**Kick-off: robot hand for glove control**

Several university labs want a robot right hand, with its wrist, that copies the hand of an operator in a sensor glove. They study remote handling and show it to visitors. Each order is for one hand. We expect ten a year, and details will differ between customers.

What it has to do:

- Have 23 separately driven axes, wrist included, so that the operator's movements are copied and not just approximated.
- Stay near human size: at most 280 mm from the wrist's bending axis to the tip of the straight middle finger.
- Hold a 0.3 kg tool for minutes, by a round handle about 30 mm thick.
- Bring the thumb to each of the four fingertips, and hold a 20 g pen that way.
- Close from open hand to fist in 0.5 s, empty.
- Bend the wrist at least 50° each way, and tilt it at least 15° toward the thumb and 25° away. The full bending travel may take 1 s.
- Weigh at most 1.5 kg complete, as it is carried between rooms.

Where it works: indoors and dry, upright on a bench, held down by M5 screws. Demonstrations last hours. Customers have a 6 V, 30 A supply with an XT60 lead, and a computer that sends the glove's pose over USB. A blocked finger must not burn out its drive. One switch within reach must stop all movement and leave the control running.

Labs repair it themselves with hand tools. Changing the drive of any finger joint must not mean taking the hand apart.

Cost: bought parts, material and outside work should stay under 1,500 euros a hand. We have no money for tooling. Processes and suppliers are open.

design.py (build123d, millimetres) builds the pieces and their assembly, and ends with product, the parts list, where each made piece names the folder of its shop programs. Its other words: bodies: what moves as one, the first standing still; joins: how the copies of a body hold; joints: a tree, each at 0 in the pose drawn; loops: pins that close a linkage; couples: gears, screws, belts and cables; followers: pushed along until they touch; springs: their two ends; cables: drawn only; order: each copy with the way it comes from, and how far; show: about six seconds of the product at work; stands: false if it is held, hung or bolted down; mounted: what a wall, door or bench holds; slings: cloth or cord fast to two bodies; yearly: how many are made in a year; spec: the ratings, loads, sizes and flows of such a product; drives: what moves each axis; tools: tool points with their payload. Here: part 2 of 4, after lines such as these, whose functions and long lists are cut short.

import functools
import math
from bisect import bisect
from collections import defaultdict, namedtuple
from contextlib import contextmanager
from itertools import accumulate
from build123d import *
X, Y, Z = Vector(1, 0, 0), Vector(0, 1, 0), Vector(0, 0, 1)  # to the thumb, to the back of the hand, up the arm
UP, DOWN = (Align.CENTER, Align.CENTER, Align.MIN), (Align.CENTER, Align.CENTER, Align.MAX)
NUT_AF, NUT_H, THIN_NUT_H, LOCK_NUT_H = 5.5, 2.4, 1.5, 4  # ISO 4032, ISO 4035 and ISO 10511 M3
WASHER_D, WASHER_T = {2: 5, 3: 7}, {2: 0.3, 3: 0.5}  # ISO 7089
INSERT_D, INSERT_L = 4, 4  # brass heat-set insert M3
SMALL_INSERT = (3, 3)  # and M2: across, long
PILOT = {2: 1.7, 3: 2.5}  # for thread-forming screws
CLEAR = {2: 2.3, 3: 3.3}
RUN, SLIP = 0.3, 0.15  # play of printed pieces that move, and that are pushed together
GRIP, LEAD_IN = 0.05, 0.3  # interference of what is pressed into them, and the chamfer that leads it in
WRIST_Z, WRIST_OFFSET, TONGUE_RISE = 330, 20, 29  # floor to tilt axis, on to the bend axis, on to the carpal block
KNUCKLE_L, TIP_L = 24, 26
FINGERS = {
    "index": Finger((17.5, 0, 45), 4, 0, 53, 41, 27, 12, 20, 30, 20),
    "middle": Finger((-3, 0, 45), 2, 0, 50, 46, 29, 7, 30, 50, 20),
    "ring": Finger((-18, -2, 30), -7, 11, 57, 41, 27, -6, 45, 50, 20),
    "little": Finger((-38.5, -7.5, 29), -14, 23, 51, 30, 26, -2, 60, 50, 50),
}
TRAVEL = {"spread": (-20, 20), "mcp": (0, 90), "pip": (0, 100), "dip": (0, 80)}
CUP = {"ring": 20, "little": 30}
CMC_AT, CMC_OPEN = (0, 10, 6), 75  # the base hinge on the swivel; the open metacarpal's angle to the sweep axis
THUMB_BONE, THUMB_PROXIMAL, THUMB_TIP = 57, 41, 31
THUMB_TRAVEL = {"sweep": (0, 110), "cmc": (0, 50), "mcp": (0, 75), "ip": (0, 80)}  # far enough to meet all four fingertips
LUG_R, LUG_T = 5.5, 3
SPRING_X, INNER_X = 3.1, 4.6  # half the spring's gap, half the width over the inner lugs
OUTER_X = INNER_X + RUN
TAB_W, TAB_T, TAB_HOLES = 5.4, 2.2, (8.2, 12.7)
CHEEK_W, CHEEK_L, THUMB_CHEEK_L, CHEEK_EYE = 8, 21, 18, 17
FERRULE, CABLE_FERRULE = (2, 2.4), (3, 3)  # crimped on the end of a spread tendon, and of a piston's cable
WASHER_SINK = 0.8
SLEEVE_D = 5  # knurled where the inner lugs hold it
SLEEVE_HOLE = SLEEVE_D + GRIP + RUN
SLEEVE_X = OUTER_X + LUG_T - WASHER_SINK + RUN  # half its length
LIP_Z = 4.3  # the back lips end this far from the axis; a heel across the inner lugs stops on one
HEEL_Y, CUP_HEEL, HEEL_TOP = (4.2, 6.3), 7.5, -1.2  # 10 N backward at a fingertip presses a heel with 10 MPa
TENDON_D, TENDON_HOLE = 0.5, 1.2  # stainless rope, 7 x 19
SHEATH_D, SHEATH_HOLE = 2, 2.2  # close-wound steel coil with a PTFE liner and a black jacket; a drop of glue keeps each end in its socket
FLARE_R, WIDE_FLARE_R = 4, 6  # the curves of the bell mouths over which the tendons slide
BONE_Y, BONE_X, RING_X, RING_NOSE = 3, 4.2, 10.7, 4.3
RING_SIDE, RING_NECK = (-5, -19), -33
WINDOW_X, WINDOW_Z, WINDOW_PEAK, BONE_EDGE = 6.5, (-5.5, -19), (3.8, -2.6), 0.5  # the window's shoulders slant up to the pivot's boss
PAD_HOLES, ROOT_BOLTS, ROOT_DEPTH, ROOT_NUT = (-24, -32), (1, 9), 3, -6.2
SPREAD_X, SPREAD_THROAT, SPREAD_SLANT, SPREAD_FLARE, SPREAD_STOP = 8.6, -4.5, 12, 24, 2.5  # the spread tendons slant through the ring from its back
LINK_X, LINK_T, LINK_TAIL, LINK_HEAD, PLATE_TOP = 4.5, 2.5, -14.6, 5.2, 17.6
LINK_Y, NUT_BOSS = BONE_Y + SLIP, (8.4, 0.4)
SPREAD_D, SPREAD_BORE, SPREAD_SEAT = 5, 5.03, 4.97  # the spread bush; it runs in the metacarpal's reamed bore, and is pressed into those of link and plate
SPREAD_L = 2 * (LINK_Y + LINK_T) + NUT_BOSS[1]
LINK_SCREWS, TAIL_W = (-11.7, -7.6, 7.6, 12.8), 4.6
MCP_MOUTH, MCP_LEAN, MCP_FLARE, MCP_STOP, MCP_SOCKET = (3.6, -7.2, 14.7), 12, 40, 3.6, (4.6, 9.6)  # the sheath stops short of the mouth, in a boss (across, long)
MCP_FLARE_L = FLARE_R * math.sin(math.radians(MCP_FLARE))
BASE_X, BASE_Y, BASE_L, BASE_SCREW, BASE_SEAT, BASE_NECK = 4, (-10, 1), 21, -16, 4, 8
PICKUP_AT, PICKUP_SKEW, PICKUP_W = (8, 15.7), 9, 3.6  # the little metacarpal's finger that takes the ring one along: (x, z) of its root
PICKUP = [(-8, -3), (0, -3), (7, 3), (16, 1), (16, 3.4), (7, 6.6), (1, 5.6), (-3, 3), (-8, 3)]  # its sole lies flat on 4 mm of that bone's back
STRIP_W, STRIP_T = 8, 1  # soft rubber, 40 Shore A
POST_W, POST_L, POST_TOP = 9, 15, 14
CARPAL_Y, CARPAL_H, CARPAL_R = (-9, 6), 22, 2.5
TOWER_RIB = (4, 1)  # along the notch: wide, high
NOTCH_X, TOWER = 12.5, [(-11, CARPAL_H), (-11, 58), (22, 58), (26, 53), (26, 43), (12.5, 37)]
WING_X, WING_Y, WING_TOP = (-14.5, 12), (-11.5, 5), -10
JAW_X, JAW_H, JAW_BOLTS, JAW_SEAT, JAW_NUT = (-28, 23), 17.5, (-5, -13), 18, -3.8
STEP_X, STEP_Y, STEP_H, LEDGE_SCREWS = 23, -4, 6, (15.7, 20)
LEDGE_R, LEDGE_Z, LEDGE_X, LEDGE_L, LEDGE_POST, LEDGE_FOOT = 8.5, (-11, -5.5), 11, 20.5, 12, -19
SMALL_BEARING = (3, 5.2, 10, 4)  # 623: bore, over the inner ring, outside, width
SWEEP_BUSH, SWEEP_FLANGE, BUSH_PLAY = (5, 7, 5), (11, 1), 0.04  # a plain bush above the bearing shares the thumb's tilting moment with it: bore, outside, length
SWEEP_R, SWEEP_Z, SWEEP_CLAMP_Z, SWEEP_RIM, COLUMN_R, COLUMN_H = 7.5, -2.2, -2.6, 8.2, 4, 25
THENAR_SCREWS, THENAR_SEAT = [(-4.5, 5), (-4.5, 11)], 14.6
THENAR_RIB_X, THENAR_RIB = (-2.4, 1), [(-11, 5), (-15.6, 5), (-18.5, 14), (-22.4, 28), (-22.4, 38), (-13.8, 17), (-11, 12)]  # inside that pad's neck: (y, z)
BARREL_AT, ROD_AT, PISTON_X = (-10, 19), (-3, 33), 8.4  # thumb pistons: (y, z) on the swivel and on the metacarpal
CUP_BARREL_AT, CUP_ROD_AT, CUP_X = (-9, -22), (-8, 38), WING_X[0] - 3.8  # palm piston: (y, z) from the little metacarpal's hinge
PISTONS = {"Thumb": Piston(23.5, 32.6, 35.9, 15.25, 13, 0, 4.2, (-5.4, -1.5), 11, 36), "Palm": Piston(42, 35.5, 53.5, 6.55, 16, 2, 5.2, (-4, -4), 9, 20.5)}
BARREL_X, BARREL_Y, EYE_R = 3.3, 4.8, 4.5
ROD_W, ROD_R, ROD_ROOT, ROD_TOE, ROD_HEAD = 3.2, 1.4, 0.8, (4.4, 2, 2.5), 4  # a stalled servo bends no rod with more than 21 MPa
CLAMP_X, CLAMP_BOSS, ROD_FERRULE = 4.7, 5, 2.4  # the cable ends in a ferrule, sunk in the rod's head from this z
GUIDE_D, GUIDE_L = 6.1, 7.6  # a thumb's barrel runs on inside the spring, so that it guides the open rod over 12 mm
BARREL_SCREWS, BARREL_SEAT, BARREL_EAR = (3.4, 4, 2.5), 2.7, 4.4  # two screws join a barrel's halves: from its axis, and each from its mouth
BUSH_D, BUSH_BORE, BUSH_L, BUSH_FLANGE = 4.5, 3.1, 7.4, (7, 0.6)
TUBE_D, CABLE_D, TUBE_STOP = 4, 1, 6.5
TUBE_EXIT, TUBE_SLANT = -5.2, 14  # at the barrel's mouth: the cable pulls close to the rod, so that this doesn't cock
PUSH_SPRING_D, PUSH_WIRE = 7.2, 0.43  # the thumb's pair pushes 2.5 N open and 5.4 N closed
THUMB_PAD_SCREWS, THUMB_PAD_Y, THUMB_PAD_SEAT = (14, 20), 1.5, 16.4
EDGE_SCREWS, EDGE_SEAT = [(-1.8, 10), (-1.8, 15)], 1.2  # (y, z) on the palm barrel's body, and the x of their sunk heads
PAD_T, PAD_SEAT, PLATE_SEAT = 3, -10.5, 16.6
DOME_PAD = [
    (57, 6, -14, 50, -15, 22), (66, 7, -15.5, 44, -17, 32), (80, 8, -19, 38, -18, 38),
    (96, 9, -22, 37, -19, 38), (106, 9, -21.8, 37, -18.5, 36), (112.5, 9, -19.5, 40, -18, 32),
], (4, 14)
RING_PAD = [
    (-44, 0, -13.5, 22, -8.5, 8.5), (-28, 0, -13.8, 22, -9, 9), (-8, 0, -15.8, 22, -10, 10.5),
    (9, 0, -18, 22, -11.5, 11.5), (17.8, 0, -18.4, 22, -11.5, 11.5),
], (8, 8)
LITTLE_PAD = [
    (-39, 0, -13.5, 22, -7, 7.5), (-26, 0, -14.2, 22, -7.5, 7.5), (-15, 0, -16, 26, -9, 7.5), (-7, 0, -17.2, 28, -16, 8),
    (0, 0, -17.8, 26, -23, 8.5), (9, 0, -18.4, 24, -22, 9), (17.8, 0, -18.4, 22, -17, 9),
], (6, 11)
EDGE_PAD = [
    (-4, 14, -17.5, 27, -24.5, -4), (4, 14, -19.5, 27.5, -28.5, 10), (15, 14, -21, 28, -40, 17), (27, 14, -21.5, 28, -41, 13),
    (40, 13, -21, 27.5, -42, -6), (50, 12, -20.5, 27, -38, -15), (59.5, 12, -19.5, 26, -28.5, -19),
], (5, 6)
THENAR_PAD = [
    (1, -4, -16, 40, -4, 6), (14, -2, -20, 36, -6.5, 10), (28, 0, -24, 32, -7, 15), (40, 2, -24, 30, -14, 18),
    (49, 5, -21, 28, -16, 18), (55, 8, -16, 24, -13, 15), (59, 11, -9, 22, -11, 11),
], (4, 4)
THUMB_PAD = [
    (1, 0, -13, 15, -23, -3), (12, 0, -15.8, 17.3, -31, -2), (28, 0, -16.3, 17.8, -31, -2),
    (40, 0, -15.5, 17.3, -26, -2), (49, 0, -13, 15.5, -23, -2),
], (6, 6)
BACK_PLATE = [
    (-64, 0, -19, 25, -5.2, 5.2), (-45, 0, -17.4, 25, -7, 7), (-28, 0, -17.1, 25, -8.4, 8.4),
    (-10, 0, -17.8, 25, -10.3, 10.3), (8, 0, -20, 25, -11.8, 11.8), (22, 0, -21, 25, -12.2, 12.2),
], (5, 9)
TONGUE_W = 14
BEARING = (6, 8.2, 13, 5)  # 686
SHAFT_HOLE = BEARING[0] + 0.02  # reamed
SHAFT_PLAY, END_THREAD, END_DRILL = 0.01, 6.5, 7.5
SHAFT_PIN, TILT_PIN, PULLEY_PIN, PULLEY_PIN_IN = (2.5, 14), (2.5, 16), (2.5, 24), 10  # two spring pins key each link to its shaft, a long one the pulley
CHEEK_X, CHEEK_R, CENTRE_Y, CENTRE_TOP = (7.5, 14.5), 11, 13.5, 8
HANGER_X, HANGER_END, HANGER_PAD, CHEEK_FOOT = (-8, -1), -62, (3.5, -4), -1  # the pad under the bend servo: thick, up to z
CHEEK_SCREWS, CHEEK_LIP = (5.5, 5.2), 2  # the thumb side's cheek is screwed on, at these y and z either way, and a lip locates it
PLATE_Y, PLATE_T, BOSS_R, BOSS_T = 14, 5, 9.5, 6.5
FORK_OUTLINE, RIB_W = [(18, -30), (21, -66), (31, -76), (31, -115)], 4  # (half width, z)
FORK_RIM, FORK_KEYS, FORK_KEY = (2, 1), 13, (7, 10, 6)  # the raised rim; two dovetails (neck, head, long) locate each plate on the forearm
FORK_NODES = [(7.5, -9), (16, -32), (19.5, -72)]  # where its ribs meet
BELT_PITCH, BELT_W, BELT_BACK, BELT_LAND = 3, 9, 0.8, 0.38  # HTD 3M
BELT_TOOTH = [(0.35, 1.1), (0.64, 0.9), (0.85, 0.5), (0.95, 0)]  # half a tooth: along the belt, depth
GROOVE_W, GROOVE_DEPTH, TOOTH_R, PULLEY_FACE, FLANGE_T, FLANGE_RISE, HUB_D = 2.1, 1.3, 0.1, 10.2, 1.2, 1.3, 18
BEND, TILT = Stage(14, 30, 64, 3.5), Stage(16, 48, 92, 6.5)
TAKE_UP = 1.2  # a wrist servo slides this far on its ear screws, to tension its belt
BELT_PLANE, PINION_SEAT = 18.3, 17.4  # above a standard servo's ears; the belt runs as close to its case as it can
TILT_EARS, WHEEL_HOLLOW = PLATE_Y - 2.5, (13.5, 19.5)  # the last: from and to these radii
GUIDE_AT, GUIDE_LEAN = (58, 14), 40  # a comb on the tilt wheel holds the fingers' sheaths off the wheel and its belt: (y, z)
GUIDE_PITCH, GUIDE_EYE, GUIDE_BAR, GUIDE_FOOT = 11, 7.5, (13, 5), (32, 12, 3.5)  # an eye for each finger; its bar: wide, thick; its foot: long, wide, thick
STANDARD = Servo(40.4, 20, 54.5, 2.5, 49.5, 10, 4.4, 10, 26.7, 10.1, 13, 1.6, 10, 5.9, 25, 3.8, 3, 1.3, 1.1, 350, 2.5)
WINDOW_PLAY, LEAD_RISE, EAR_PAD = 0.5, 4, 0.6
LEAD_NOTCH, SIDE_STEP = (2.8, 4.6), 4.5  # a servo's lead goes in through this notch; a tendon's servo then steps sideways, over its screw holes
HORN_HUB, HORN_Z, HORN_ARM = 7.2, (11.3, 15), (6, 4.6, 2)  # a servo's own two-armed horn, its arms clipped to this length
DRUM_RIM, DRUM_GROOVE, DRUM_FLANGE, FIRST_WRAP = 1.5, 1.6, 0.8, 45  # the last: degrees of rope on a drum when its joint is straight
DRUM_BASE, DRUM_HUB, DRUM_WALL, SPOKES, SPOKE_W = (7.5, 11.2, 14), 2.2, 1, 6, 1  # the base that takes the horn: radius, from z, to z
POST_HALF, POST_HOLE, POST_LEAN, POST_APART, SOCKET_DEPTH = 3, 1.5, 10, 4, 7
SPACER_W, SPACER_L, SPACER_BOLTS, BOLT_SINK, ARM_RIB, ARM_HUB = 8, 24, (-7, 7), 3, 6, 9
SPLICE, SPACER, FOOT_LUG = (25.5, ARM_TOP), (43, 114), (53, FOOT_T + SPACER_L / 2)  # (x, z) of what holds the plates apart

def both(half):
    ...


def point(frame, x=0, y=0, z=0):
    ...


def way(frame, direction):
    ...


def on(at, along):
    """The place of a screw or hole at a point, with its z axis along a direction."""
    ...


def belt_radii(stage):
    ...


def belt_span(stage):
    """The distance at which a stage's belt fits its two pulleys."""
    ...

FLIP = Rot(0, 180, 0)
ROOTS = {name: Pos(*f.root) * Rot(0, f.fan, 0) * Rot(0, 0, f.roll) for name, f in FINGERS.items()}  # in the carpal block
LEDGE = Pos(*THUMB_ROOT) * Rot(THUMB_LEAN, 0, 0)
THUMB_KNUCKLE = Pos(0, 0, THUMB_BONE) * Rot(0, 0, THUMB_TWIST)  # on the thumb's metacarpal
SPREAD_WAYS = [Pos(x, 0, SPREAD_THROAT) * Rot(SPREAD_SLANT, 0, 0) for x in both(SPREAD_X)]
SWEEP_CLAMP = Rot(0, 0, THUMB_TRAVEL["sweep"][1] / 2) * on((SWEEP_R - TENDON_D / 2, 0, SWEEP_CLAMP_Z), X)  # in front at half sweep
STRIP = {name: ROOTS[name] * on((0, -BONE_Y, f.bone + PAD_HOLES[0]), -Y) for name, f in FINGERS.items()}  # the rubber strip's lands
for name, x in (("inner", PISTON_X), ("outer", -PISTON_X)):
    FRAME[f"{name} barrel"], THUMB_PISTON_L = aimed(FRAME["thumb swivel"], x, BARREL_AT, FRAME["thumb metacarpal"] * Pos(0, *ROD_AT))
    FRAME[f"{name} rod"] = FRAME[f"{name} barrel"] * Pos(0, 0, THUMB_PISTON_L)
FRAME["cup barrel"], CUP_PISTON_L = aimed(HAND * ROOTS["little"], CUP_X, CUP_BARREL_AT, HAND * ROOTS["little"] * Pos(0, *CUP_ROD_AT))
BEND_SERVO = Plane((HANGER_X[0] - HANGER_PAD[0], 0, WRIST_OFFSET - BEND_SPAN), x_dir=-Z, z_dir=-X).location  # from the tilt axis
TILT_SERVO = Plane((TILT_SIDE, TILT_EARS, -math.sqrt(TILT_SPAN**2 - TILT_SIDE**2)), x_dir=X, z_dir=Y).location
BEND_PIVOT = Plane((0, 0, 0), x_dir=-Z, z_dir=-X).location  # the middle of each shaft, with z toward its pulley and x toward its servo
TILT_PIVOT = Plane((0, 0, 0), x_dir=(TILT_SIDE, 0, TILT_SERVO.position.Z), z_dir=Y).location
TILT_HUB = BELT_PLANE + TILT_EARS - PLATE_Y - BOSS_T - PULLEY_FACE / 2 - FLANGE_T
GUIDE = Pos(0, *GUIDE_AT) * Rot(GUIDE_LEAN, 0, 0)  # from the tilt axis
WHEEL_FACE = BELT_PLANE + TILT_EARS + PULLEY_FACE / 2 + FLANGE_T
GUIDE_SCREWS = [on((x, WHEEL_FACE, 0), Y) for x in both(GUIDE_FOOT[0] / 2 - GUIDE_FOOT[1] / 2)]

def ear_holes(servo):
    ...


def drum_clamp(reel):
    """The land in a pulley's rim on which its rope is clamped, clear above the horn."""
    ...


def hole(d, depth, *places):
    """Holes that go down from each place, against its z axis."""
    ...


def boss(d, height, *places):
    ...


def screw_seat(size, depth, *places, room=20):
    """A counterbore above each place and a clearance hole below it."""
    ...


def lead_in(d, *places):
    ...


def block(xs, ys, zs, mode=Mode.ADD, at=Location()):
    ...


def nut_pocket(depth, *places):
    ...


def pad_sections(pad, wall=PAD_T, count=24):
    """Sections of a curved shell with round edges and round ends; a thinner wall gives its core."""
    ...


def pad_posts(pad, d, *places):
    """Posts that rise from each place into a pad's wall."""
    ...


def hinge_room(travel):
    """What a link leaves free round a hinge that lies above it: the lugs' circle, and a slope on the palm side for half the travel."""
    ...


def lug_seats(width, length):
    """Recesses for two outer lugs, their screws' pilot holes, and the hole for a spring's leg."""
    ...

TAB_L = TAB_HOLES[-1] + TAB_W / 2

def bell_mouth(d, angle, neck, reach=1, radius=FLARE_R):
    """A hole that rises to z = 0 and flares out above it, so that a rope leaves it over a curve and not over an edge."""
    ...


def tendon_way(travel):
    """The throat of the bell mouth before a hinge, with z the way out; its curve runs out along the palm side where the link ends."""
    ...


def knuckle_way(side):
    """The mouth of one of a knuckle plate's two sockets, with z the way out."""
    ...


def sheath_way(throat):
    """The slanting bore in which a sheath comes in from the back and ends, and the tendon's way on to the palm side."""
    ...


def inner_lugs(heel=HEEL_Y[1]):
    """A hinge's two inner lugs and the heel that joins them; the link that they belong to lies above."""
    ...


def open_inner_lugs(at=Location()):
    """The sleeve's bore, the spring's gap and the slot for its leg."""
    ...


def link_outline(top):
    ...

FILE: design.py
def make_knuckle_link():
    hinge, back = Pos(0, 0, KNUCKLE_L), LINK_Y + LINK_T
    with BuildPart() as link:
        extrude(Pos(0, back, 0) * link_outline(LINK_HEAD + 1), amount=LINK_T, dir=-Y)
        with BuildSketch(Plane.YZ):  # its back rises to the lip
            lip = KNUCKLE_L - LIP_Z
            Polygon((-LINK_Y, LINK_HEAD), (back, LINK_HEAD), (back, lip - 5), (HEEL_Y[1], lip - 2), (HEEL_Y[1], lip), (-LINK_Y, lip), align=None)
        extrude(amount=OUTER_X, both=True)
        with BuildSketch(Plane.XZ):  # the tail, which swings inside the ring
            SlotCenterPoint((0, sum(LINK_SCREWS[:2]) / 2), (0, LINK_SCREWS[0]), TAIL_W)
        extrude(amount=LINK_Y, both=True)
        add(hinge * hinge_room(TRAVEL["mcp"][1]), mode=Mode.SUBTRACT)
        add(hinge * lug_seats(CHEEK_W, CHEEK_L), mode=Mode.SUBTRACT)
        hole(SPREAD_SEAT, back, on((0, back, 0), Y))
        hole(PILOT[2], 2 * back, *[on((0, back, z), Y) for z in LINK_SCREWS])
    return link.part


def make_knuckle_plate():
    (across, long), front = MCP_SOCKET, -LINK_Y - LINK_T
    with BuildPart() as plate:
        extrude(Pos(0, -LINK_Y, 0) * link_outline(PLATE_TOP), amount=LINK_T, dir=-Y)
        boss(*NUT_BOSS, on((0, front, 0), -Y))
        for mouth in map(knuckle_way, (-1, 1)):  # the knuckle tendon's sheath ends in one of these sockets
            with BuildSketch(Plane(mouth)):
                SlotCenterPoint((0, RUN), (0, 0), across)
            extrude(amount=-long)
            add(mouth * Pos(0, 0, -MCP_FLARE_L) * bell_mouth(TENDON_HOLE, MCP_FLARE, MCP_STOP, RUN / 3), mode=Mode.SUBTRACT)
            hole(SHEATH_HOLE, long, mouth * Pos(0, 0, -MCP_STOP))
        hole(SPREAD_SEAT, LINK_T + NUT_BOSS[1], on((0, -LINK_Y, 0), Y))
        screw_seat(2, LINK_T, *[on((0, front, z), -Y) for z in LINK_SCREWS[2:]])
        hole(CLEAR[2], LINK_T, *[on((0, -LINK_Y, z), Y) for z in LINK_SCREWS[:2]])
    return plate.part


def make_spread_bush():
    """The pivot bolt clamps it from end to end, so that it can't pinch the joint."""
    with BuildPart() as bush:
        Cylinder(SPREAD_D / 2, SPREAD_L, align=UP)
        chamfer(bush.edges().filter_by(GeomType.CIRCLE), LEAD_IN)
        Hole(BUSH_BORE / 2)
    return bush.part


# ================================================================ palm

def make_metacarpal(finger):
    bone, hinged = FINGERS[finger].bone, finger in CUP
    foot = -bone + (LIP_Z if hinged else -ROOT_DEPTH)
    with BuildPart() as metacarpal:
        with BuildSketch(Plane.XZ):
            with BuildLine():
                shoulder = (RING_NOSE * 0.6, RING_NOSE * 0.8)
                RadiusArc((0, RING_NOSE), shoulder, RING_NOSE)
                Polyline(shoulder, (RING_X, RING_SIDE[0]), (RING_X, RING_SIDE[1]))
                RadiusArc((RING_X, RING_SIDE[1]), (BONE_X, RING_NECK), -20)
                Polyline((BONE_X, RING_NECK), (BONE_X, foot), (0, foot))
                mirror(about=Plane.YZ)
            make_face()
            with BuildSketch(mode=Mode.SUBTRACT) as window:
                side = [(WINDOW_X, WINDOW_Z[1]), (WINDOW_X, WINDOW_Z[0]), WINDOW_PEAK]
                Polygon(*side, *[(-x, z) for x, z in reversed(side)], align=None)
                fillet(window.vertices().group_by(Axis.Y)[0], WINDOW_X - 1)
                Circle(RING_NOSE, mode=Mode.SUBTRACT)
        extrude(amount=BONE_Y, both=True)
        faces = metacarpal.faces().filter_by(Axis.Y)
        chamfer([edge for face in faces for edge in face.outer_wire().edges()], BONE_EDGE)
        if hinged:
            hinge = Pos(0, 0, -bone) * FLIP
            with BuildSketch(Plane.YZ):
                Polygon((-BONE_Y, foot), (CUP_HEEL, foot), (CUP_HEEL, foot + 3), (BONE_Y, TAB_L - bone), (-BONE_Y, TAB_L - bone), align=None)
            extrude(amount=OUTER_X, both=True)
            add(hinge * hinge_room(CUP[finger]), mode=Mode.SUBTRACT)
            add(hinge * lug_seats(TAB_W, TAB_L), mode=Mode.SUBTRACT)
        else:
            hole(CLEAR[3], 2 * BONE_Y, *[on((0, BONE_Y, z - bone), Y) for z in ROOT_BOLTS])
        if finger == "little":
            eye = on((WING_X[0], CUP_ROD_AT[0], CUP_ROD_AT[1] - bone), -X)
            with BuildSketch(Plane.YZ.offset(WING_X[0])):  # lug for the palm piston
                SlotCenterPoint((CUP_ROD_AT[0] / 2 - 1, eye.position.Z), (CUP_ROD_AT[0], eye.position.Z), 2 * EYE_R)
            extrude(amount=INSERT_L + 0.3)
            hole(INSERT_D, INSERT_L + 1, eye)
            with BuildSketch(Plane(Pos(PICKUP_AT[0], 0, PICKUP_AT[1] - bone) * Rot(0, PICKUP_SKEW, 0))):
                Polygon(*PICKUP, align=None)
            extrude(amount=PICKUP_W)
        hole(SPREAD_BORE, 2 * BONE_Y, on((0, BONE_Y, 0), Y))
        hole(CLEAR[3], 2 * BONE_Y, *[on((0, BONE_Y, z), Y) for z in PAD_HOLES])
        add([bore * bell_mouth(TENDON_HOLE, SPREAD_FLARE, SPREAD_STOP + 1, 2, WIDE_FLARE_R) for bore in SPREAD_WAYS], mode=Mode.SUBTRACT)
        hole(SHEATH_HOLE, 20, *[bore * Pos(0, 0, -SPREAD_STOP) for bore in SPREAD_WAYS])
    return metacarpal.part


def make_metacarpal_base():
    with BuildPart() as base:
        add(FLIP * inner_lugs(CUP_HEEL))
        with BuildSketch(Plane.YZ):
            with BuildLine():
                Polyline((BASE_Y[0], -BASE_L / 2), (BASE_Y[0], -BASE_L), (BASE_Y[1], -BASE_L), (BASE_Y[1], -BASE_NECK), (LUG_R - 0.5, -BASE_NECK), (CUP_HEEL, -HEEL_TOP), (0, -HEEL_TOP), (-LUG_R + 0.5, 0))
                RadiusArc((-LUG_R + 0.5, 0), (BASE_Y[0], -BASE_L / 2), -14)
            make_face()
        extrude(amount=BASE_X, both=True)
        open_inner_lugs(FLIP)
        hole(PILOT[3], 8.5, on((0, BASE_Y[1], BASE_SCREW), Y))
    return base.part


def make_carpal_block():
    front, back = CARPAL_Y
    with BuildPart() as carpal:
        with BuildSketch(Plane.XZ.offset(-back)):
            Polygon((JAW_X[0], 0), (JAW_X[0], CARPAL_H), *TOWER, (NOTCH_X, 0), align=None)
        extrude(amount=back - front)
        fillet([e for e in carpal.edges().filter_by(Axis.Z) if e.center().X > JAW_X[0] and e.center().Y < 0 and e.center().X != NOTCH_X], CARPAL_R)
        with BuildSketch():
            wide, high = TOWER_RIB
            Polygon((NOTCH_X, front), (NOTCH_X - wide - high, front), (NOTCH_X - wide, front - high), (NOTCH_X - high, front - high), align=None)
        extrude(amount=TOWER[-1][1])
        block(WING_X, WING_Y, (-2 * BASE_L, WING_TOP), at=ROOTS["little"])  # the wing follows the palm's arch
        split(bisect_by=Plane.XY)
        block((0, STEP_X), (front, STEP_Y), (0, STEP_H))
        with BuildSketch(Plane.XZ.offset(-back)):  # the jaws that take the wrist's tongue; it is bolted against the thumb's one
            Polygon((JAW_X[0], 0), (JAW_X[0], -JAW_H / 2), (JAW_X[0] + JAW_H / 2, -JAW_H), (JAW_X[1] - 3, -JAW_H), (JAW_X[1], 3 - JAW_H), (JAW_X[1], 0), align=None)
            with Locations((-RUN / 2, -JAW_H / 2)):
                Rectangle(TONGUE_W + RUN, JAW_H, mode=Mode.SUBTRACT)
        extrude(amount=back + TONGUE_W / 2)
        screw_seat(3, 2 * JAW_SEAT, *[on((side * JAW_SEAT, 0, z), X * side) for side in (-1, 1) for z in JAW_BOLTS])
        hole(CLEAR[2], STEP_Y - front, *[on((x, front, STEP_H / 2), -Y) for x in LEDGE_SCREWS])
        for finger, root in ROOTS.items():
            if finger in CUP:
                block(both(BASE_X + SLIP), (-20, BASE_Y[1]), (-BASE_L, 0), Mode.SUBTRACT, root)
                block(both(SLEEVE_X + 2.8), both(20), (-BASE_NECK - RUN, LUG_R + 1), Mode.SUBTRACT, root)
                block(both(SLEEVE_X + 1.4), both(20), (0, 40), Mode.SUBTRACT, root)
                screw_seat(3, BASE_SEAT, root * on((0, BASE_SEAT, BASE_SCREW), Y))
            else:
                block(both(BONE_X + SLIP), (-BONE_Y, BONE_Y + RUN), (-ROOT_DEPTH, 20), Mode.SUBTRACT, root)
                screw_seat(3, BONE_Y - front, *[root * on((0, BONE_Y, z), Y) for z in ROOT_BOLTS])
                nut_pocket(2 * NUT_H, *[root * on((0, ROOT_NUT, z), -Y) for z in ROOT_BOLTS])
        eye = ROOTS["little"] * on((WING_X[0], *CUP_BARREL_AT), -X)
        boss(2 * EYE_R, INSERT_L + 3, eye * FLIP)
        hole(INSERT_D, INSERT_L + 1.5, eye)
    return carpal.part


def make_plate_post():
    with BuildPart() as post:
        with BuildSketch(Plane.XZ.offset(-POST_TOP)):
            with Locations((0, sum(PAD_HOLES) / 2)):
                SlotOverall(POST_L, POST_W, rotation=90)
        extrude(amount=POST_TOP - BONE_Y)
        hole(PILOT[3], POST_TOP, *[on((0, POST_TOP, z), Y) for z in PAD_HOLES])
        hole(INSERT_D, INSERT_L + 0.5, *[on((0, POST_TOP, z), Y) for z in PAD_HOLES])
    return post.part


def make_back_plate():
    """Its crown looks to -y, like every pad's; it is turned round when it is fitted."""
    seats = [on((0, -PLATE_SEAT, z), -Y) for z in PAD_HOLES]
    with BuildPart() as plate:
        loft(pad_sections(BACK_PLATE))
        with BuildSketch(Plane.XZ.offset(POST_TOP)):
            with Locations((0, sum(PAD_HOLES) / 2)):
                SlotOverall(POST_L, POST_W, rotation=90)
        extrude(amount=PAD_T / 2)
        block(both(POST_W / 2 + RUN), (-POST_TOP, 0), [sum(PAD_HOLES) / 2 + z for z in both(POST_L / 2 + RUN)], Mode.SUBTRACT)
        screw_seat(3, 5, *seats)
    return plate.part


def make_palm_pad(pad, *bones):
    """A pad with two posts for each (metacarpal's frame, whether the rubber strip lies under its upper post)."""
    with BuildPart() as shell:
        loft(pad_sections(pad))
        add(pad_posts(pad, POST_W - 1.4, *[bone * on((0, -BONE_Y - STRIP_T * (strip and z == PAD_HOLES[0]), z), -Y) for bone, strip in bones for z in PAD_HOLES]))
        screw_seat(3, 10, *[bone * on((0, PAD_SEAT, z), -Y) for bone, _ in bones for z in PAD_HOLES])
    return shell.part


def make_dome_pad():
    return make_palm_pad(DOME_PAD, *[(ROOTS[finger] * Pos(0, 0, FINGERS[finger].bone), finger == "middle") for finger in ("index", "middle")])


def make_ring_pad():
    return make_palm_pad(RING_PAD, (Location(), True))


def make_little_pad():
    return make_palm_pad(LITTLE_PAD, (Location(), True))


def make_edge_pad():
    roots = [on((-BARREL_X, *spot), -X) for spot in EDGE_SCREWS]
    with BuildPart() as shell:
        loft(pad_sections(EDGE_PAD))
        add(pad_posts(EDGE_PAD, 5, *roots))
        hole(PILOT[2], 6.5, *[root * FLIP for root in roots])
    return shell.part


def strip_folds():
    """In the frame of the strip's middle hole: each end's hole as it lies flat, and the line and angle by which it is folded up."""
    folds = []
    for finger in ("middle", "little"):
        land = STRIP["ring"].inverse() * STRIP[finger]
        normal = way(land, Z)
        across = Vector(normal.X, normal.Y).normalized()
        line = Axis(across * (normal.dot(land.position) / normal.dot(across)), Z.cross(normal))
        angle = Z.get_angle(normal)
        folds.append((Vector(Vertex(land.position).rotate(line, -angle)), line, angle))
    return folds


def strip_flat(*ends):
    """The strip as it is cut, from its middle hole to these."""
    with BuildSketch() as flat:
        for end in ends:
            SlotCenterPoint(end / 2, (0, 0), STRIP_W)
        with Locations((0, 0), *ends):
            Circle(CLEAR[3] / 2, mode=Mode.SUBTRACT)
    return flat.sketch


def make_return_strip():
    with BuildPart() as strip:
        for end, line, angle in strip_folds():
            arm = extrude(strip_flat(end), amount=STRIP_T, mode=Mode.PRIVATE)
            outer, inner = arm.split(Plane(line.position, z_dir=line.position), keep=Keep.BOTH)
            add([inner, outer.rotate(line, angle)])
    return strip.part


# ================================================================ thumb base and pistons

def make_thumb_ledge():
    """In the carpal block's frame: a leaning shelf with the seats of the sweep's bearing and bush and two sheath posts, on a tenon."""
    (_, _, outside, width), foot, top = SMALL_BEARING, LEDGE * on((0, 0, LEDGE_FOOT), -Z), LEDGE * Pos(0, 0, LEDGE_Z[1])
    with BuildPart() as ledge:
        with BuildSketch(Plane(LEDGE).offset(LEDGE_Z[0])):
            Circle(LEDGE_R)
            Polygon((LEDGE_R, 0), (LEDGE_X, LEDGE_POST), (LEDGE_X, LEDGE_L), (-LEDGE_X, LEDGE_L), (-LEDGE_X, LEDGE_POST), (-LEDGE_R, 0), align=None)
        extrude(amount=LEDGE_Z[1] - LEDGE_Z[0])
        boss(2 * LEDGE_R, LEDGE_Z[0] - LEDGE_FOOT, foot * FLIP)
        chamfer(ledge.faces().sort_by(Axis(foot))[-1].edges(), 1)
        block((NOTCH_X + SLIP, STEP_X + 2), (STEP_Y + SLIP, CARPAL_Y[1]), (0, STEP_H - 1))
        block((NOTCH_X + SLIP, STEP_X - 0.5), (STEP_Y, CARPAL_Y[1]), (0, STEP_H))
        for x in both(SWEEP_R):
            block((x - POST_HALF, x + POST_HALF), (LEDGE_POST, LEDGE_L), (LEDGE_Z[0], SWEEP_Z + POST_HALF), at=LEDGE)
            hole(SHEATH_HOLE, SOCKET_DEPTH, LEDGE * on((x, LEDGE_L, SWEEP_Z), Y))
            hole(TENDON_HOLE, LEDGE_L - LEDGE_POST, LEDGE * on((x, LEDGE_L, SWEEP_Z), Y))
        block((0, STEP_X + SLIP), both(20), (-10, 0), Mode.SUBTRACT)
        hole(outside - GRIP, width + 0.5, foot)
        lead_in(outside, foot)
        hole(SWEEP_BUSH[1] - GRIP, LEDGE_Z[1] - LEDGE_FOOT, top)
        hole(SWEEP_FLANGE[0] + RUN, SWEEP_FLANGE[1], top)
        lead_in(SWEEP_BUSH[1], top * Pos(0, 0, -SWEEP_FLANGE[1]))
        hole(PILOT[2], 8, *[on((x, STEP_Y, STEP_H / 2), -Y) for x in LEDGE_SCREWS])
    return ledge.part


SWEEP_BEARING_Z, SWIVEL_Z = LEDGE_FOOT + 0.5, LEDGE_Z[1] + RUN
SWEEP_SLEEVE_L = COLUMN_H - SWEEP_BEARING_Z - SMALL_BEARING[3]


def make_sweep_sleeve():
    """The swivel is pressed onto it, and the bolt clamps it to the bearing's inner ring, steel on steel"""
    with BuildPart() as sleeve:
        Cylinder(SWEEP_BUSH[0] / 2, SWEEP_SLEEVE_L, align=DOWN)
        chamfer(sleeve.edges().filter_by(GeomType.CIRCLE), LEAD_IN)
        Hole(BUSH_BORE / 2)
    return sleeve.part


def make_sweep_bush():
    """Bought; its flange's face is z = 0."""
    bore, outside, length = SWEEP_BUSH
    with BuildPart() as bush:
        Cylinder(outside / 2, length, align=DOWN)
        chamfer(bush.edges().sort_by(Axis.Z)[0], LEAD_IN)
        Cylinder(SWEEP_FLANGE[0] / 2, SWEEP_FLANGE[1], align=DOWN)
        Hole((bore + BUSH_PLAY) / 2)
    return bush.part


def make_thumb_swivel():
    low, cmc = SWIVEL_Z, Pos(*CMC_AT)
    with BuildPart() as swivel:
        with BuildSketch(Plane.XZ):  # the drum for the sweep tendons
            rim, root = SWEEP_RIM, SWEEP_R - TENDON_D / 2 - 0.1
            Polygon((0, low), (rim, low), (rim, SWEEP_Z - 1), (root, SWEEP_Z - 0.4), (root, SWEEP_Z + 0.4), (rim, SWEEP_Z + 1), (rim, 0), (0, 0), align=None)
        revolve(axis=Axis.Z)
        with BuildSketch(Plane.YZ):  # the column that carries the pistons' eyes
            Polygon((COLUMN_R, 0), (COLUMN_R, COLUMN_H), (-COLUMN_R, COLUMN_H), (BARREL_AT[0], BARREL_AT[1] + EYE_R), (BARREL_AT[0], BARREL_AT[1] - EYE_R), (-SWEEP_R, 8), (-SWEEP_R + 0.8, 0), align=None)
            with Locations(BARREL_AT):
                Circle(EYE_R)
        extrude(amount=INNER_X, both=True)
        with BuildSketch(Plane.YZ):  # the fork for the metacarpal
            with Locations(CMC_AT[1:]):
                Circle(LUG_R)
            Polygon((-1, 0), (CMC_AT[1] - 3, 0), (CMC_AT[1], CMC_AT[2] - LUG_R), (CMC_AT[1], CMC_AT[2] + LUG_R), (-1, CMC_AT[2] + LUG_R), align=None)
        extrude(amount=OUTER_X + LUG_T, both=True)
        block(both(OUTER_X), (COLUMN_R, 20), (0, COLUMN_H), Mode.SUBTRACT)
        hole(SLEEVE_HOLE, 20, cmc * on((10, 0, 0), X))
        hole(WASHER_D[3] + 2 * RUN, WASHER_SINK, *[cmc * on((side * (OUTER_X + LUG_T), 0, 0), X * side) for side in (-1, 1)])
        hole(SPREAD_SEAT, COLUMN_H - low, Pos(0, 0, COLUMN_H))
        lead_in(SPREAD_SEAT, Pos(0, 0, COLUMN_H))
        hole(INSERT_D, 2 * INNER_X, on((INNER_X, *BARREL_AT), X))
        hole(PILOT[2], 2 * INNER_X, *[on((INNER_X, *spot), X) for spot in THENAR_SCREWS])
        hole(SMALL_INSERT[0], SMALL_INSERT[1] + 0.8, SWEEP_CLAMP)
        hole(WASHER_D[2] + 2 * RUN, 3, SWEEP_CLAMP * FLIP)
    return swivel.part


def make_thumb_metacarpal():
    half = 4.5
    with BuildPart() as metacarpal:
        with BuildSketch(Plane.YZ):
            Circle(LUG_R)
            with Locations(ROD_AT):
                Circle(EYE_R)
            Polygon((half, 0), (half, THUMB_BONE - THUMB_CHEEK_L - 0.5), (-half, THUMB_BONE - THUMB_CHEEK_L - 0.5), (-half + 1, 10), (-half, 0), align=None)
        extrude(amount=INNER_X, both=True)
        block(both(OUTER_X), (-LUG_R, HEEL_Y[1]), (-THUMB_CHEEK_L - 1, -LIP_Z), at=THUMB_KNUCKLE)
        add(THUMB_KNUCKLE * hinge_room(THUMB_TRAVEL["mcp"][1]), mode=Mode.SUBTRACT)
        add(THUMB_KNUCKLE * lug_seats(CHEEK_W, THUMB_CHEEK_L), mode=Mode.SUBTRACT)
        sheath_way(THUMB_KNUCKLE * tendon_way(THUMB_TRAVEL["mcp"][1]))
        hole(SLEEVE_D, 2 * INNER_X, on((INNER_X, 0, 0), X))
        lead_in(SLEEVE_D, *[on((side * INNER_X, 0, 0), X * side) for side in (-1, 1)])
        hole(INSERT_D, 2 * INNER_X, on((INNER_X, *ROD_AT), X))
        hole(PILOT[2], 2 * INNER_X, *[on((INNER_X, THUMB_PAD_Y, z), X) for z in THUMB_PAD_SCREWS])
    return metacarpal.part

def make_thumb_pad(mirrored=False):
    """One half of the shell over the thumb's metacarpal; it is turned round when it is fitted."""
    with BuildPart() as shell:
        loft(pad_sections(THUMB_PAD))
        add(pad_posts(THUMB_PAD, 5.6, *[on((-INNER_X, -THUMB_PAD_Y, z), -X) for z in THUMB_PAD_SCREWS]))
        screw_seat(2, THUMB_PAD_SEAT, *[on((-THUMB_PAD_SEAT, -THUMB_PAD_Y, z), -X) for z in THUMB_PAD_SCREWS])
        if mirrored:
            mirror(about=Plane.YZ, mode=Mode.REPLACE)
    return shell.part


def make_thenar_pad():
    with BuildPart() as shell:
        loft(pad_sections(THENAR_PAD))
        add(pad_posts(THENAR_PAD, 5.6, *[on((y, -INNER_X, z), -Y) for y, z in THENAR_SCREWS]))
        block([THENAR_SCREWS[0][0] + x for x in both(PAD_T / 2)], (-THENAR_SEAT, -INNER_X), [z for _, z in THENAR_SCREWS])
        with BuildSketch(Plane.YZ.offset(THENAR_RIB_X[0])):
            Polygon(*THENAR_RIB[::-1], align=None)
        extrude(amount=THENAR_RIB_X[1] - THENAR_RIB_X[0])
        screw_seat(2, THENAR_SEAT, *[on((y, -THENAR_SEAT, z), -Y) for y, z in THENAR_SCREWS], room=8)
    return shell.part


def tube_way(piston):
    """Where the cable leaves a barrel; its tube lies below."""
    return Pos(0, piston.back + TUBE_EXIT, piston.barrel) * Rot(-TUBE_SLANT, 0, 0)


def rod_axis(piston):
    """The y of a rod's shank and of its spring."""
    return piston.back + (piston.deep - ROD_W) / 2


def piston_travel(piston):
    """From eye to eye, with the rod's toe at each end of its channel."""
    return piston.closed, piston.closed + piston.stroke


def barrel_screws(piston, side):
    front, back = piston.back - BARREL_SCREWS[0], piston.back + piston.deep - ROD_W + BARREL_SCREWS[0]
    return [on((side * BARREL_SEAT, y, piston.barrel - z), X * side) for y, z in zip((front, back), BARREL_SCREWS[1:])]


def make_barrel(kind, side, lid=False):
    """The half of a barrel that lies toward side; the two close round the rod's toe and grip the PTFE tube."""
    piston, seats, (closed, wide) = PISTONS[kind], barrel_screws(PISTONS[kind], side), piston_travel(PISTONS[kind])
    length, axis, floor = piston.barrel, rod_axis(piston), closed - piston.rod
    front, back = piston.back - BARREL_Y, piston.back + BARREL_Y
    with BuildPart() as barrel:
        with BuildSketch(Plane.YZ):
            Circle(EYE_R)
            Polygon((EYE_R, 0), (back, EYE_R), (back, length), (front, length), (front, EYE_R), (-EYE_R, 0), align=None)
            with Locations(*[(seat.position.Y, seat.position.Z) for seat in seats]):
                Circle(BARREL_EAR / 2)
        extrude(amount=BARREL_X, both=True)
        with BuildSketch(Plane(tube_way(piston)).offset(-1)):  # socket for the PTFE tube
            SlotCenterPoint((0, TUBE_D / 2), (0, 0), 2 * BARREL_X)
        extrude(amount=1 - piston.socket)
        if kind == "Thumb":
            boss(GUIDE_D, GUIDE_L, Pos(0, axis, length))
        else:
            screw_seat(2, 2 * BARREL_X, *[on((EDGE_SEAT, piston.back + y, z), X) for y, z in EDGE_SCREWS])
        with BuildSketch(Plane.XY.offset(floor)), Locations((0, axis)):
            RectangleRounded(ROD_W + RUN, piston.deep + RUN, ROD_R + RUN / 2)
        extrude(amount=closed, mode=Mode.SUBTRACT)
        block(both((ROD_TOE[0] + RUN) / 2), both((ROD_TOE[1] + RUN) / 2), (floor, wide - piston.rod + ROD_TOE[2]), Mode.SUBTRACT, Pos(0, axis, 0))
        hole(TUBE_D - GRIP, piston.socket - TUBE_STOP + 1, tube_way(piston) * Pos(0, 0, -TUBE_STOP))
        add(tube_way(piston) * Pos(0, 0, -2) * bell_mouth(POST_HOLE, 2 * TUBE_SLANT, TUBE_STOP, 1, WIDE_FLARE_R), mode=Mode.SUBTRACT)
        hole(BUSH_D + RUN, 2 * BARREL_X, on((BARREL_X, 0, 0), X))
        if lid:
            hole(CLEAR[2], BARREL_X, *seats)
            hole(BARREL_EAR + RUN, BARREL_X, *[seat * FLIP for seat in seats])
        else:
            hole(PILOT[2], 2 * BARREL_X, *[seat * Pos(0, 0, BARREL_X - BARREL_SEAT) for seat in seats])
        split(bisect_by=Plane.YZ, keep=Keep.TOP if side > 0 else Keep.BOTTOM)
    return barrel.part


def make_rod(piston, side):
    """Its eye is the origin. A screw from side pins the cable to the far wall of its hole, and the ferrule behind it takes the pull."""
    (y, z), axis = piston.clamp, rod_axis(piston)
    with BuildPart() as rod:
        with BuildSketch(Plane.YZ):
            Circle(EYE_R)
            with Locations((0, -ROD_HEAD - EYE_R)):
                Rectangle(2 * EYE_R, 2 * EYE_R, mode=Mode.SUBTRACT)
            Polygon((EYE_R, 0), (y, 0), (y, -ROD_HEAD), (axis + EYE_R, -ROD_HEAD), align=None)
            SlotCenterPoint((y, (z + ROD_FERRULE - 2) / 2), (y, z), CLAMP_BOSS)
        extrude(amount=BARREL_X, both=True)
        boss(CLAMP_BOSS, CLAMP_X, on((0, y, z), X * side))
        hole(BUSH_FLANGE[0] + 2 * RUN, CLAMP_X - BARREL_X, on((side * CLAMP_X, 0, 0), X * side))
        with BuildSketch(Plane.XY.offset(-piston.rod)), Locations((0, axis)):
            RectangleRounded(ROD_W, piston.deep, ROD_R)
        extrude(amount=piston.rod - ROD_HEAD)
        fillet(rod.faces().filter_by(Axis.Z).filter_by_position(Axis.Z, -ROD_HEAD - 0.01, 0)[0].inner_wires().edges(), ROD_ROOT)
        chamfer(rod.faces().sort_by(Axis.Z)[0].edges(), LEAD_IN)
        block(both(ROD_TOE[0] / 2), both(ROD_TOE[1] / 2), (0, ROD_TOE[2]), at=Pos(0, axis, -piston.rod))
        hole(BUSH_D + RUN, 2 * BARREL_X, on((BARREL_X, 0, 0), X))
        hole(CABLE_D + RUN, 3 * EYE_R, Pos(0, y, EYE_R))
        lead_in(CABLE_D + RUN, on((0, y, z - CLAMP_BOSS / 2), -Z))
        hole(CABLE_FERRULE[0] + RUN, EYE_R, on((0, y, ROD_FERRULE), -Z))
        hole(PILOT[2], CLAMP_X, on((side * CLAMP_X, y, z), X * side))
    return rod.part


def make_pivot_bush():
    with BuildPart() as bush:
        Cylinder(BUSH_D / 2, BUSH_L, align=UP)
        chamfer(bush.edges().sort_by(Axis.Z)[0], LEAD_IN / 2)
        boss(*BUSH_FLANGE, Pos(0, 0, BUSH_L))
        Hole(BUSH_BORE / 2)
    return bush.part


FITTED = {kind: length - PISTONS[kind].barrel - ROD_HEAD for kind, length in (("Thumb", THUMB_PISTON_L), ("Palm", CUP_PISTON_L))}


def make_piston_spring(kind):
    with BuildPart() as spring:
        Cylinder(PUSH_SPRING_D / 2, FITTED[kind], align=UP)
        Hole(PUSH_SPRING_D / 2 - PUSH_WIRE)
    return spring.part


# ================================================================ wrist

def bearing_seat(at):
    _, _, outside, width = BEARING
    hole(outside - GRIP, width, at)
    lead_in(outside, at)
    hole(outside - 2, BOSS_T + 1, at)


def servo_window(servo, at, longer=0, wider=0):
    middle = servo.axis - servo.length / 2
    with Locations(at * Pos(middle, 0, 0)):
        Box(servo.length + WINDOW_PLAY + longer, servo.width + WINDOW_PLAY + wider, 2 * servo.down, mode=Mode.SUBTRACT)


def bolt_seats(*places):
    """Bolt holes that go down from each place, under a pocket that takes the nut or the head."""
    hole(CLEAR[3], PLATE_T, *places)
    nut_pocket(-BOLT_SINK, *places)


def truss(rib, *cells):
    """Windows with round corners, between ribs that run along the sides of the cells and of their mirror images."""
    with BuildSketch(Plane.XZ) as windows:
        for cell in cells:
            with BuildSketch(mode=Mode.PRIVATE) as window:
                Polygon(*cell, align=None)
                offset(amount=-rib / 2, kind=Kind.INTERSECTION)
                fillet(window.vertices(), rib / 4)
            add(window.sketch)
        mirror(about=Plane.YZ)
    return windows.sketch


def pin_at(stage, z):
    """The middle of a pin across a shaft; it points along a groove of the pulley, between two teeth."""
    return Rot(0, 0, belt_phases(stage)[0]) * on((0, 0, z), X)


def pin_holes(*places, play=0, length=2 * PULLEY_PIN[1]):
    with Locations(*places):
        Cylinder((SHAFT_PIN[0] + play) / 2, length, mode=Mode.SUBTRACT)


def fork_keys(top, play=0):
    """The two dovetails that hang from a fork plate's foot into an arm plate."""
    neck, head, long = FORK_KEY
    with BuildSketch() as keys:
        with Locations(*[(x, top) for x in both(FORK_KEYS)]):
            Polygon((-neck / 2 - play, 0), (-head / 2 - play, -long - play), (head / 2 + play, -long - play), (neck / 2 + play, 0), align=None)
    return keys.sketch


def make_tongue():
    """Its origin is the bend axis."""
    with BuildPart() as tongue:
        with BuildSketch(Plane.YZ):
            Circle(TONGUE_W / 2)
            with Locations((0, TONGUE_RISE / 2)):
                Rectangle(TONGUE_W, TONGUE_RISE)
        extrude(amount=TONGUE_W / 2, both=True)
        chamfer(tongue.faces().sort_by(Axis.Z)[-1].edges(), 2 * LEAD_IN)
        hole(SHAFT_HOLE, TONGUE_W, on((TONGUE_W / 2, 0, 0), X))
        lead_in(SHAFT_HOLE, on((TONGUE_W / 2, 0, 0), X))
        pin_holes(*[BEND_PIVOT * pin_at(BEND, z) for z in both(BEND.pins)])
        hole(CLEAR[3], TONGUE_W, *[on((TONGUE_W / 2, 0, TONGUE_RISE + z), X) for z in JAW_BOLTS])
        nut_pocket(TONGUE_W / 2, *[on((JAW_NUT, 0, TONGUE_RISE + z), -X) for z in JAW_BOLTS])
    return tongue.part


def cheek_outline(foot):
    with BuildSketch(Plane.YZ) as outline:
        with Locations((0, WRIST_OFFSET)):
            Circle(CHEEK_R)
        with Locations((0, (WRIST_OFFSET + foot) / 2)):
            Rectangle(2 * CHEEK_R, WRIST_OFFSET - foot)
    return outline.sketch


CHEEK_SEATS = [on((CHEEK_X[1], y, z), X) for y in both(CHEEK_SCREWS[0]) for z in both(CHEEK_SCREWS[1])]


def make_wrist_cheek():
    with BuildPart() as cheek:
        extrude(Pos(CHEEK_X[0], 0, 0) * cheek_outline(-CENTRE_TOP - 1), amount=CHEEK_X[1] - CHEEK_X[0], dir=X)
        block((CHEEK_X[0] - CHEEK_LIP, CHEEK_X[0]), both(CHEEK_R), (CENTRE_TOP, CENTRE_TOP + CHEEK_LIP))
        bearing_seat(on((CHEEK_X[1], 0, WRIST_OFFSET), X))
        hole(CLEAR[3], CHEEK_X[1] - CHEEK_X[0], *CHEEK_SEATS)
        pin_holes(*[TILT_PIVOT * pin_at(TILT, z) for z in both(TILT.pins)], play=2 * RUN, length=TILT_PIN[1] + 2)  # room for the pins' ends
    return cheek.part


def make_centre_piece():
    """It tilts about y; its cheeks carry the tongue, and the bend servo hangs under it."""
    with BuildPart() as centre:
        extrude(cheek_outline(CHEEK_FOOT), amount=CHEEK_X[1], both=True)
        block(both(CHEEK_X[0]), both(CHEEK_R), (CENTRE_TOP, 2 * WRIST_OFFSET), Mode.SUBTRACT)
        with BuildSketch(Plane.XZ) as hanger:
            left, right = HANGER_X
            Polygon((left, CENTRE_TOP), (left, HANGER_END), (right, HANGER_END), (-left, -CENTRE_TOP), (-left, CENTRE_TOP), align=None)
            fillet(hanger.vertices().group_by(Axis.Y)[-1], 5)
        extrude(amount=CENTRE_Y, both=True)
        block((BEND_SERVO.position.X, HANGER_X[0]), both(CENTRE_Y), (HANGER_END, HANGER_PAD[1]))
        servo_window(STANDARD, BEND_SERVO, longer=TAKE_UP)
        block((0, STANDARD.axis + LEAD_NOTCH[0]), both(LEAD_NOTCH[1] / 2), both(STANDARD.down), Mode.SUBTRACT, BEND_SERVO)
        hole(INSERT_D, INSERT_L + 1.5, *[BEND_SERVO * Pos(*ear) for ear in ear_holes(STANDARD)])
        block(CHEEK_X, both(CHEEK_R + SLIP), (-2 * CENTRE_TOP, 2 * WRIST_OFFSET), Mode.SUBTRACT)
        hole(PILOT[3], CHEEK_X[1] - 1, *CHEEK_SEATS)
        bearing_seat(on((-CHEEK_X[1], 0, WRIST_OFFSET), -X))
        hole(SHAFT_HOLE, 2 * CENTRE_Y, on((0, CENTRE_Y, 0), Y))
        lead_in(SHAFT_HOLE, on((0, -CENTRE_Y, 0), -Y))
        pin_holes(*[TILT_PIVOT * pin_at(TILT, z) for z in both(TILT.pins)])
    return centre.part


def make_fork_plate():
    """The back one, from the tilt axis; the front one is the same, turned round."""
    outer, (arch, waist, hip) = PLATE_Y + PLATE_T, FORK_NODES
    mirrored = lambda spot: (-spot[0], spot[1])
    ears = [on((point(TILT_SERVO, *ear).X, PLATE_Y, point(TILT_SERVO, *ear).Z), Y) for ear in ear_holes(STANDARD)]
    with BuildPart() as plate:
        with BuildSketch(Plane.XZ.offset(-outer)) as outline:
            Polygon((1 - BOSS_R, 3), *map(mirrored, FORK_OUTLINE), *reversed(FORK_OUTLINE), (BOSS_R - 1, 3), align=None)
            fillet([v for v in outline.vertices() if FORK_OUTLINE[-1][1] < v.Y < 0], 10)
        extrude(amount=PLATE_T)
        with BuildSketch(Plane.XZ.offset(-outer)):
            add(outline.sketch_local)
            offset(amount=-FORK_RIM[0], mode=Mode.SUBTRACT)
        extrude(amount=-FORK_RIM[1])
        extrude(Plane.XZ.offset(-outer) * fork_keys(FORK_OUTLINE[-1][1]), amount=PLATE_T)
        extrude(truss(RIB_W, [mirrored(arch), mirrored(waist), waist, arch], [mirrored(waist), (0, hip[1]), waist], [waist, (0, hip[1]), hip]), amount=2 * outer, both=True, mode=Mode.SUBTRACT)
        boss(2 * BOSS_R, BOSS_T, on((0, PLATE_Y, 0), Y))
        boss(2 * INSERT_D, BOSS_T, *ears)
        servo_window(STANDARD, TILT_SERVO, wider=TAKE_UP)
        hole(INSERT_D, BOSS_T, *[ear * FLIP for ear in ears])
        bearing_seat(on((0, PLATE_Y + BOSS_T, 0), Y))
        bolt_seats(*[on((x, outer, SPLICE[1] + SPACER_BOLTS[1] - WRIST_Z), Y) for x in both(SPLICE[0])])
    return plate.part


def shaft_length(half, hub):
    return 2 * half + hub + PULLEY_FACE + 2 * FLANGE_T


def shaft_pins(stage, half, hub):
    return [on((BEARING[0] / 2, 0, z), X) for z in (half - stage.pins, half + stage.pins, shaft_length(half, hub) - PULLEY_PIN_IN)]


def make_shaft(stage, half, hub):
    """It runs up from z = 0 through a link between two bearings, half their span to each side, and on through a pulley."""
    length = shaft_length(half, hub)
    with BuildPart() as shaft:
        Cylinder((BEARING[0] - SHAFT_PLAY) / 2, length, align=UP)
        chamfer(shaft.edges().filter_by(GeomType.CIRCLE), LEAD_IN)
        hole(3, END_THREAD, Pos(0, 0, length), FLIP)
        hole(PILOT[3], END_DRILL, Pos(0, 0, length), FLIP)
        hole(SHAFT_PIN[0], BEARING[0], *shaft_pins(stage, half, hub))
    return shaft.part


def belt_line(stage):
    """The radii of a belt's line on the wheel at the origin and on the pinion along x, its runs' slope and their length."""
    (big, small), span = belt_radii(stage), belt_span(stage)
    slope = math.asin((big - small) / span)
    return big, small, slope, span * math.cos(slope)


def belt_phases(stage):
    """The angles at which the belt's teeth meet the grooves of the two pulleys."""
    big, small, slope, run = belt_line(stage)
    return math.degrees(math.pi / 2 - slope + BELT_PITCH / 2 / big), math.degrees(math.pi / 2 - slope + (run - BELT_PITCH / 2) / small)


def make_belt(stage):
    big, small, slope, run = belt_line(stage)
    span, wrap = belt_span(stage), small * (math.pi - 2 * slope)

    def spot(s, h):  # s along the loop, h outside the pitch line
        if s < run:
            return (big + h) * math.sin(slope) + s * math.cos(slope), (big + h) * math.cos(slope) - s * math.sin(slope)
        if s < run + wrap:
            turn = math.pi / 2 - slope - (s - run) / small
            return span + (small + h) * math.cos(turn), (small + h) * math.sin(turn)
        if s < 2 * run + wrap:
            x, y = spot(2 * run + wrap - s, h)
            return x, -y
        turn = slope - math.pi / 2 - (s - 2 * run - wrap) / big
        return (big + h) * math.cos(turn), (big + h) * math.sin(turn)

    tooth = [(-u, depth) for u, depth in reversed(BELT_TOOTH)] + BELT_TOOTH
    with BuildPart() as belt:
        with BuildSketch():
            with BuildLine():
                a, b, c, d = (spot(s, BELT_BACK) for s in (0, run, run + wrap, 2 * run + wrap))
                Line(a, b)
                ThreePointArc(b, (span + small + BELT_BACK, 0), c)
                Line(c, d)
                ThreePointArc(d, (-big - BELT_BACK, 0), a)
            make_face()
            Polygon(*[spot((k + 0.5) * BELT_PITCH + u, -BELT_LAND - depth) for k in range(stage.belt) for u, depth in tooth][::-1], align=None, mode=Mode.SUBTRACT)
        extrude(amount=BELT_W / 2, both=True)
    return belt.part


def toothed_rim(teeth, low, phase=0):
    """A pulley's teeth between their flanges, from z = low."""
    outside = teeth * BELT_PITCH / math.tau - BELT_LAND
    with BuildSketch(Plane.XY.offset(low + FLANGE_T)) as rim:
        with Locations(Rot(0, 0, phase)):
            Circle(outside)
        with PolarLocations(outside - GROOVE_DEPTH + GROOVE_W / 2, teeth, phase):
            SlotCenterPoint((GROOVE_DEPTH / 2, 0), (0, 0), GROOVE_W, mode=Mode.SUBTRACT)
        fillet([v for v in rim.vertices() if math.hypot(v.X, v.Y) > outside - 0.01], TOOTH_R)
    extrude(rim.sketch, amount=PULLEY_FACE)
    boss(2 * (outside + FLANGE_RISE), FLANGE_T, Pos(0, 0, low), Pos(0, 0, low + FLANGE_T + PULLEY_FACE))


def make_belt_pulley(stage, hub):
    """Its nose bears on the bearing's inner ring at z = 0, and its servo lies toward x."""
    with BuildPart() as pulley:
        boss(HUB_D, hub - RUN, Pos(0, 0, RUN))
        boss(BEARING[1], RUN, Location())
        toothed_rim(stage.wheel, hub, belt_phases(stage)[0])
        Hole(SHAFT_HOLE / 2)
        pin_holes(pin_at(stage, shaft_length(0, hub) - PULLEY_PIN_IN))
    return pulley.part


def make_tilt_pulley():
    with BuildPart() as pulley:
        add(make_belt_pulley(TILT, TILT_HUB))
        with BuildSketch():  # it is hollow behind its face
            Circle(WHEEL_HOLLOW[1])
            Circle(WHEEL_HOLLOW[0], mode=Mode.SUBTRACT)
        extrude(amount=TILT_HUB + PULLEY_FACE, mode=Mode.SUBTRACT)
        hole(PILOT[3], 7.5, *[(TILT_PIVOT * Pos(0, 0, PLATE_Y + BOSS_T)).inverse() * seat for seat in GUIDE_SCREWS])
    return pulley.part


def make_sheath_guide():
    """From the tilt axis. It turns with the wheel, so that only the wrist's bend draws the sheaths through its eyes."""
    (wide, thick), (long, foot, sole) = GUIDE_BAR, GUIDE_FOOT
    with BuildPart() as guide:
        with BuildSketch(Plane(GUIDE)):
            SlotCenterToCenter((len(FINGERS) - 1) * GUIDE_PITCH, wide)
            with GridLocations(GUIDE_PITCH, 0, len(FINGERS), 1):
                Circle(GUIDE_EYE / 2, mode=Mode.SUBTRACT)
        extrude(amount=thick / 2, both=True)
        fillet([edge for face in guide.faces().filter_by(Axis(GUIDE)) for edge in face.inner_wires().edges()], 1.5)
        with BuildSketch(Plane.YZ):
            edge = [point(GUIDE, 0, -wide / 2, z) for z in both(thick / 2)]
            Polygon((WHEEL_FACE, foot / 2 - 1), *[(p.Y, p.Z) for p in edge], (WHEEL_FACE, GUIDE_AT[1]), align=None)
        extrude(amount=foot / 2, both=True)
        with BuildSketch(Plane.XZ.offset(-WHEEL_FACE)):
            SlotOverall(long, foot)
            Circle(WASHER_D[3] / 2 + SLIP, mode=Mode.SUBTRACT)  # it centres on the washer of the shaft's screw
        extrude(amount=-sole)
        hole(CLEAR[3], sole, *[seat * FLIP for seat in GUIDE_SCREWS])
    return guide.part


def make_pinion(stage):
    """Bought: an HTD 3M pulley for the 25-tooth spline, in its servo's frame."""
    low = BELT_PLANE - PULLEY_FACE / 2 - FLANGE_T
    with BuildPart() as pinion:
        toothed_rim(stage.pinion, low)
        hole(STANDARD.spline, 5, Pos(0, 0, spline_top(STANDARD)))
        screw_seat(3, 5, Pos(0, 0, PINION_SEAT))
    return pinion.part


# ================================================================ servos and forearm

def spline_top(servo):
    return servo.up + servo.collar_h + servo.spline_h


def spline_groove(servo):
    return 1.3 * servo.spline / servo.teeth


def make_servo_case(servo):
    middle, height = servo.axis - servo.length / 2, servo.up + servo.down
    with BuildPart() as case:
        with BuildSketch(Plane.XY.offset(-servo.down)), Locations((middle, 0)):
            RectangleRounded(servo.length, servo.width, 0.05 * servo.width)
        extrude(amount=height)
        with BuildSketch(), Locations((middle, 0)):
            RectangleRounded(servo.ears, servo.width, 0.08 * servo.width)
        extrude(amount=servo.ear_t)
        hole(servo.hole, servo.ear_t, *[Pos(*ear, servo.ear_t) for ear in ear_holes(servo)])
        boss(servo.collar, servo.collar_h, Pos(0, 0, servo.up))
        boss(servo.gear, servo.collar_h, Pos(-servo.collar / 2 - 0.15 * servo.gear, 0, servo.up))
        hole(servo.spline + 0.1, 2, Pos(0, 0, servo.up + servo.collar_h))
        with Locations((servo.axis, 0, LEAD_RISE - servo.down)):
            Box(3, 3 * servo.wire + 0.6, servo.wire + 0.6, mode=Mode.SUBTRACT)
    return case.part


def make_servo_output(servo):
    top = spline_top(servo)
    with BuildPart() as output:
        boss(servo.spline, servo.spline_h + 2, Pos(0, 0, top - servo.spline_h - 2))
        with Locations((0, 0, top)), PolarLocations(servo.spline / 2, servo.teeth):
            Box(0.1 * servo.spline, spline_groove(servo), servo.spline_h - 0.4, align=DOWN, mode=Mode.SUBTRACT)
        hole(servo.screw, servo.spline_h + 1, Pos(0, 0, top))
    return output.part


def horn_outline(play=0):
    long, wide, _ = HORN_ARM
    with BuildSketch() as outline:
        Circle(HORN_HUB / 2 + play)
        Rectangle(2 * (long + play), wide)
    return outline.sketch


def make_horn(servo):
    """Bought with its servo, in that one's frame."""
    low, top = HORN_Z
    with BuildPart() as horn:
        boss(HORN_HUB, top - low, Pos(0, 0, low))
        extrude(Pos(0, 0, top) * horn_outline(), amount=-HORN_ARM[2])
        with BuildSketch(Plane.XY.offset(low)):
            Circle(servo.spline / 2)
            with PolarLocations(servo.spline / 2, servo.teeth):
                Rectangle(0.08 * servo.spline, spline_groove(servo), mode=Mode.SUBTRACT)
        extrude(amount=spline_top(servo) - low, mode=Mode.SUBTRACT)
        hole(CLEAR[2], top - low, Pos(0, 0, top))
    return horn.part


def make_tendon_pulley(reel):
    """In its servo's frame; it sits over the horn, whose arms turn it."""
    root, rim, half, top, clamp = reel.r - reel.rope / 2, reel.r + DRUM_RIM, DRUM_GROOVE / 2, reel.top, drum_clamp(reel)
    (base, low, shoulder), (across, long), washer = DRUM_BASE, SMALL_INSERT if reel.clamp == 2 else (INSERT_D, INSERT_L), WASHER_D[reel.clamp]
    with BuildPart() as pulley:
        with BuildSketch(Plane.XZ):
            sides = [spot for z in reel.grooves for spot in ((rim, z - half), (root, z - half), (root, z + half), (rim, z + half))]
            Polygon((0, low), (base, low), (base, shoulder), (rim, sides[0][1] - DRUM_FLANGE), *sides, (rim, top), (0, top), align=None)
        revolve(axis=Axis.Z)
        with BuildSketch(Plane.XY.offset(HORN_Z[1])):  # between the spokes, of which the clamp's is the widest
            Circle(root - DRUM_WALL)
            Circle(DRUM_HUB, mode=Mode.SUBTRACT)
            with PolarLocations(root / 2, SPOKES):
                Rectangle(root, SPOKE_W, mode=Mode.SUBTRACT)
            with Locations((-root / 2, 0)):
                Rectangle(root, across + 2 * DRUM_WALL, mode=Mode.SUBTRACT)
        extrude(amount=top, mode=Mode.SUBTRACT)
        extrude(Pos(0, 0, low) * horn_outline(SLIP), amount=HORN_Z[1] - low, mode=Mode.SUBTRACT)
        lead_in(HORN_HUB + 2 * SLIP, on((0, 0, low), -Z))
        boss(across + 2 * DRUM_WALL, reel.land - reel.r + DRUM_WALL + RUN, clamp * FLIP)
        block((-washer, washer / 2 + RUN), both(washer / 2 + RUN), (0, rim), Mode.SUBTRACT, clamp)  # a flat for the washer
        hole(across, long + 0.5 + reel.rope, clamp)
        hole(CLEAR[2], top, Pos(0, 0, top))
    return pulley.part
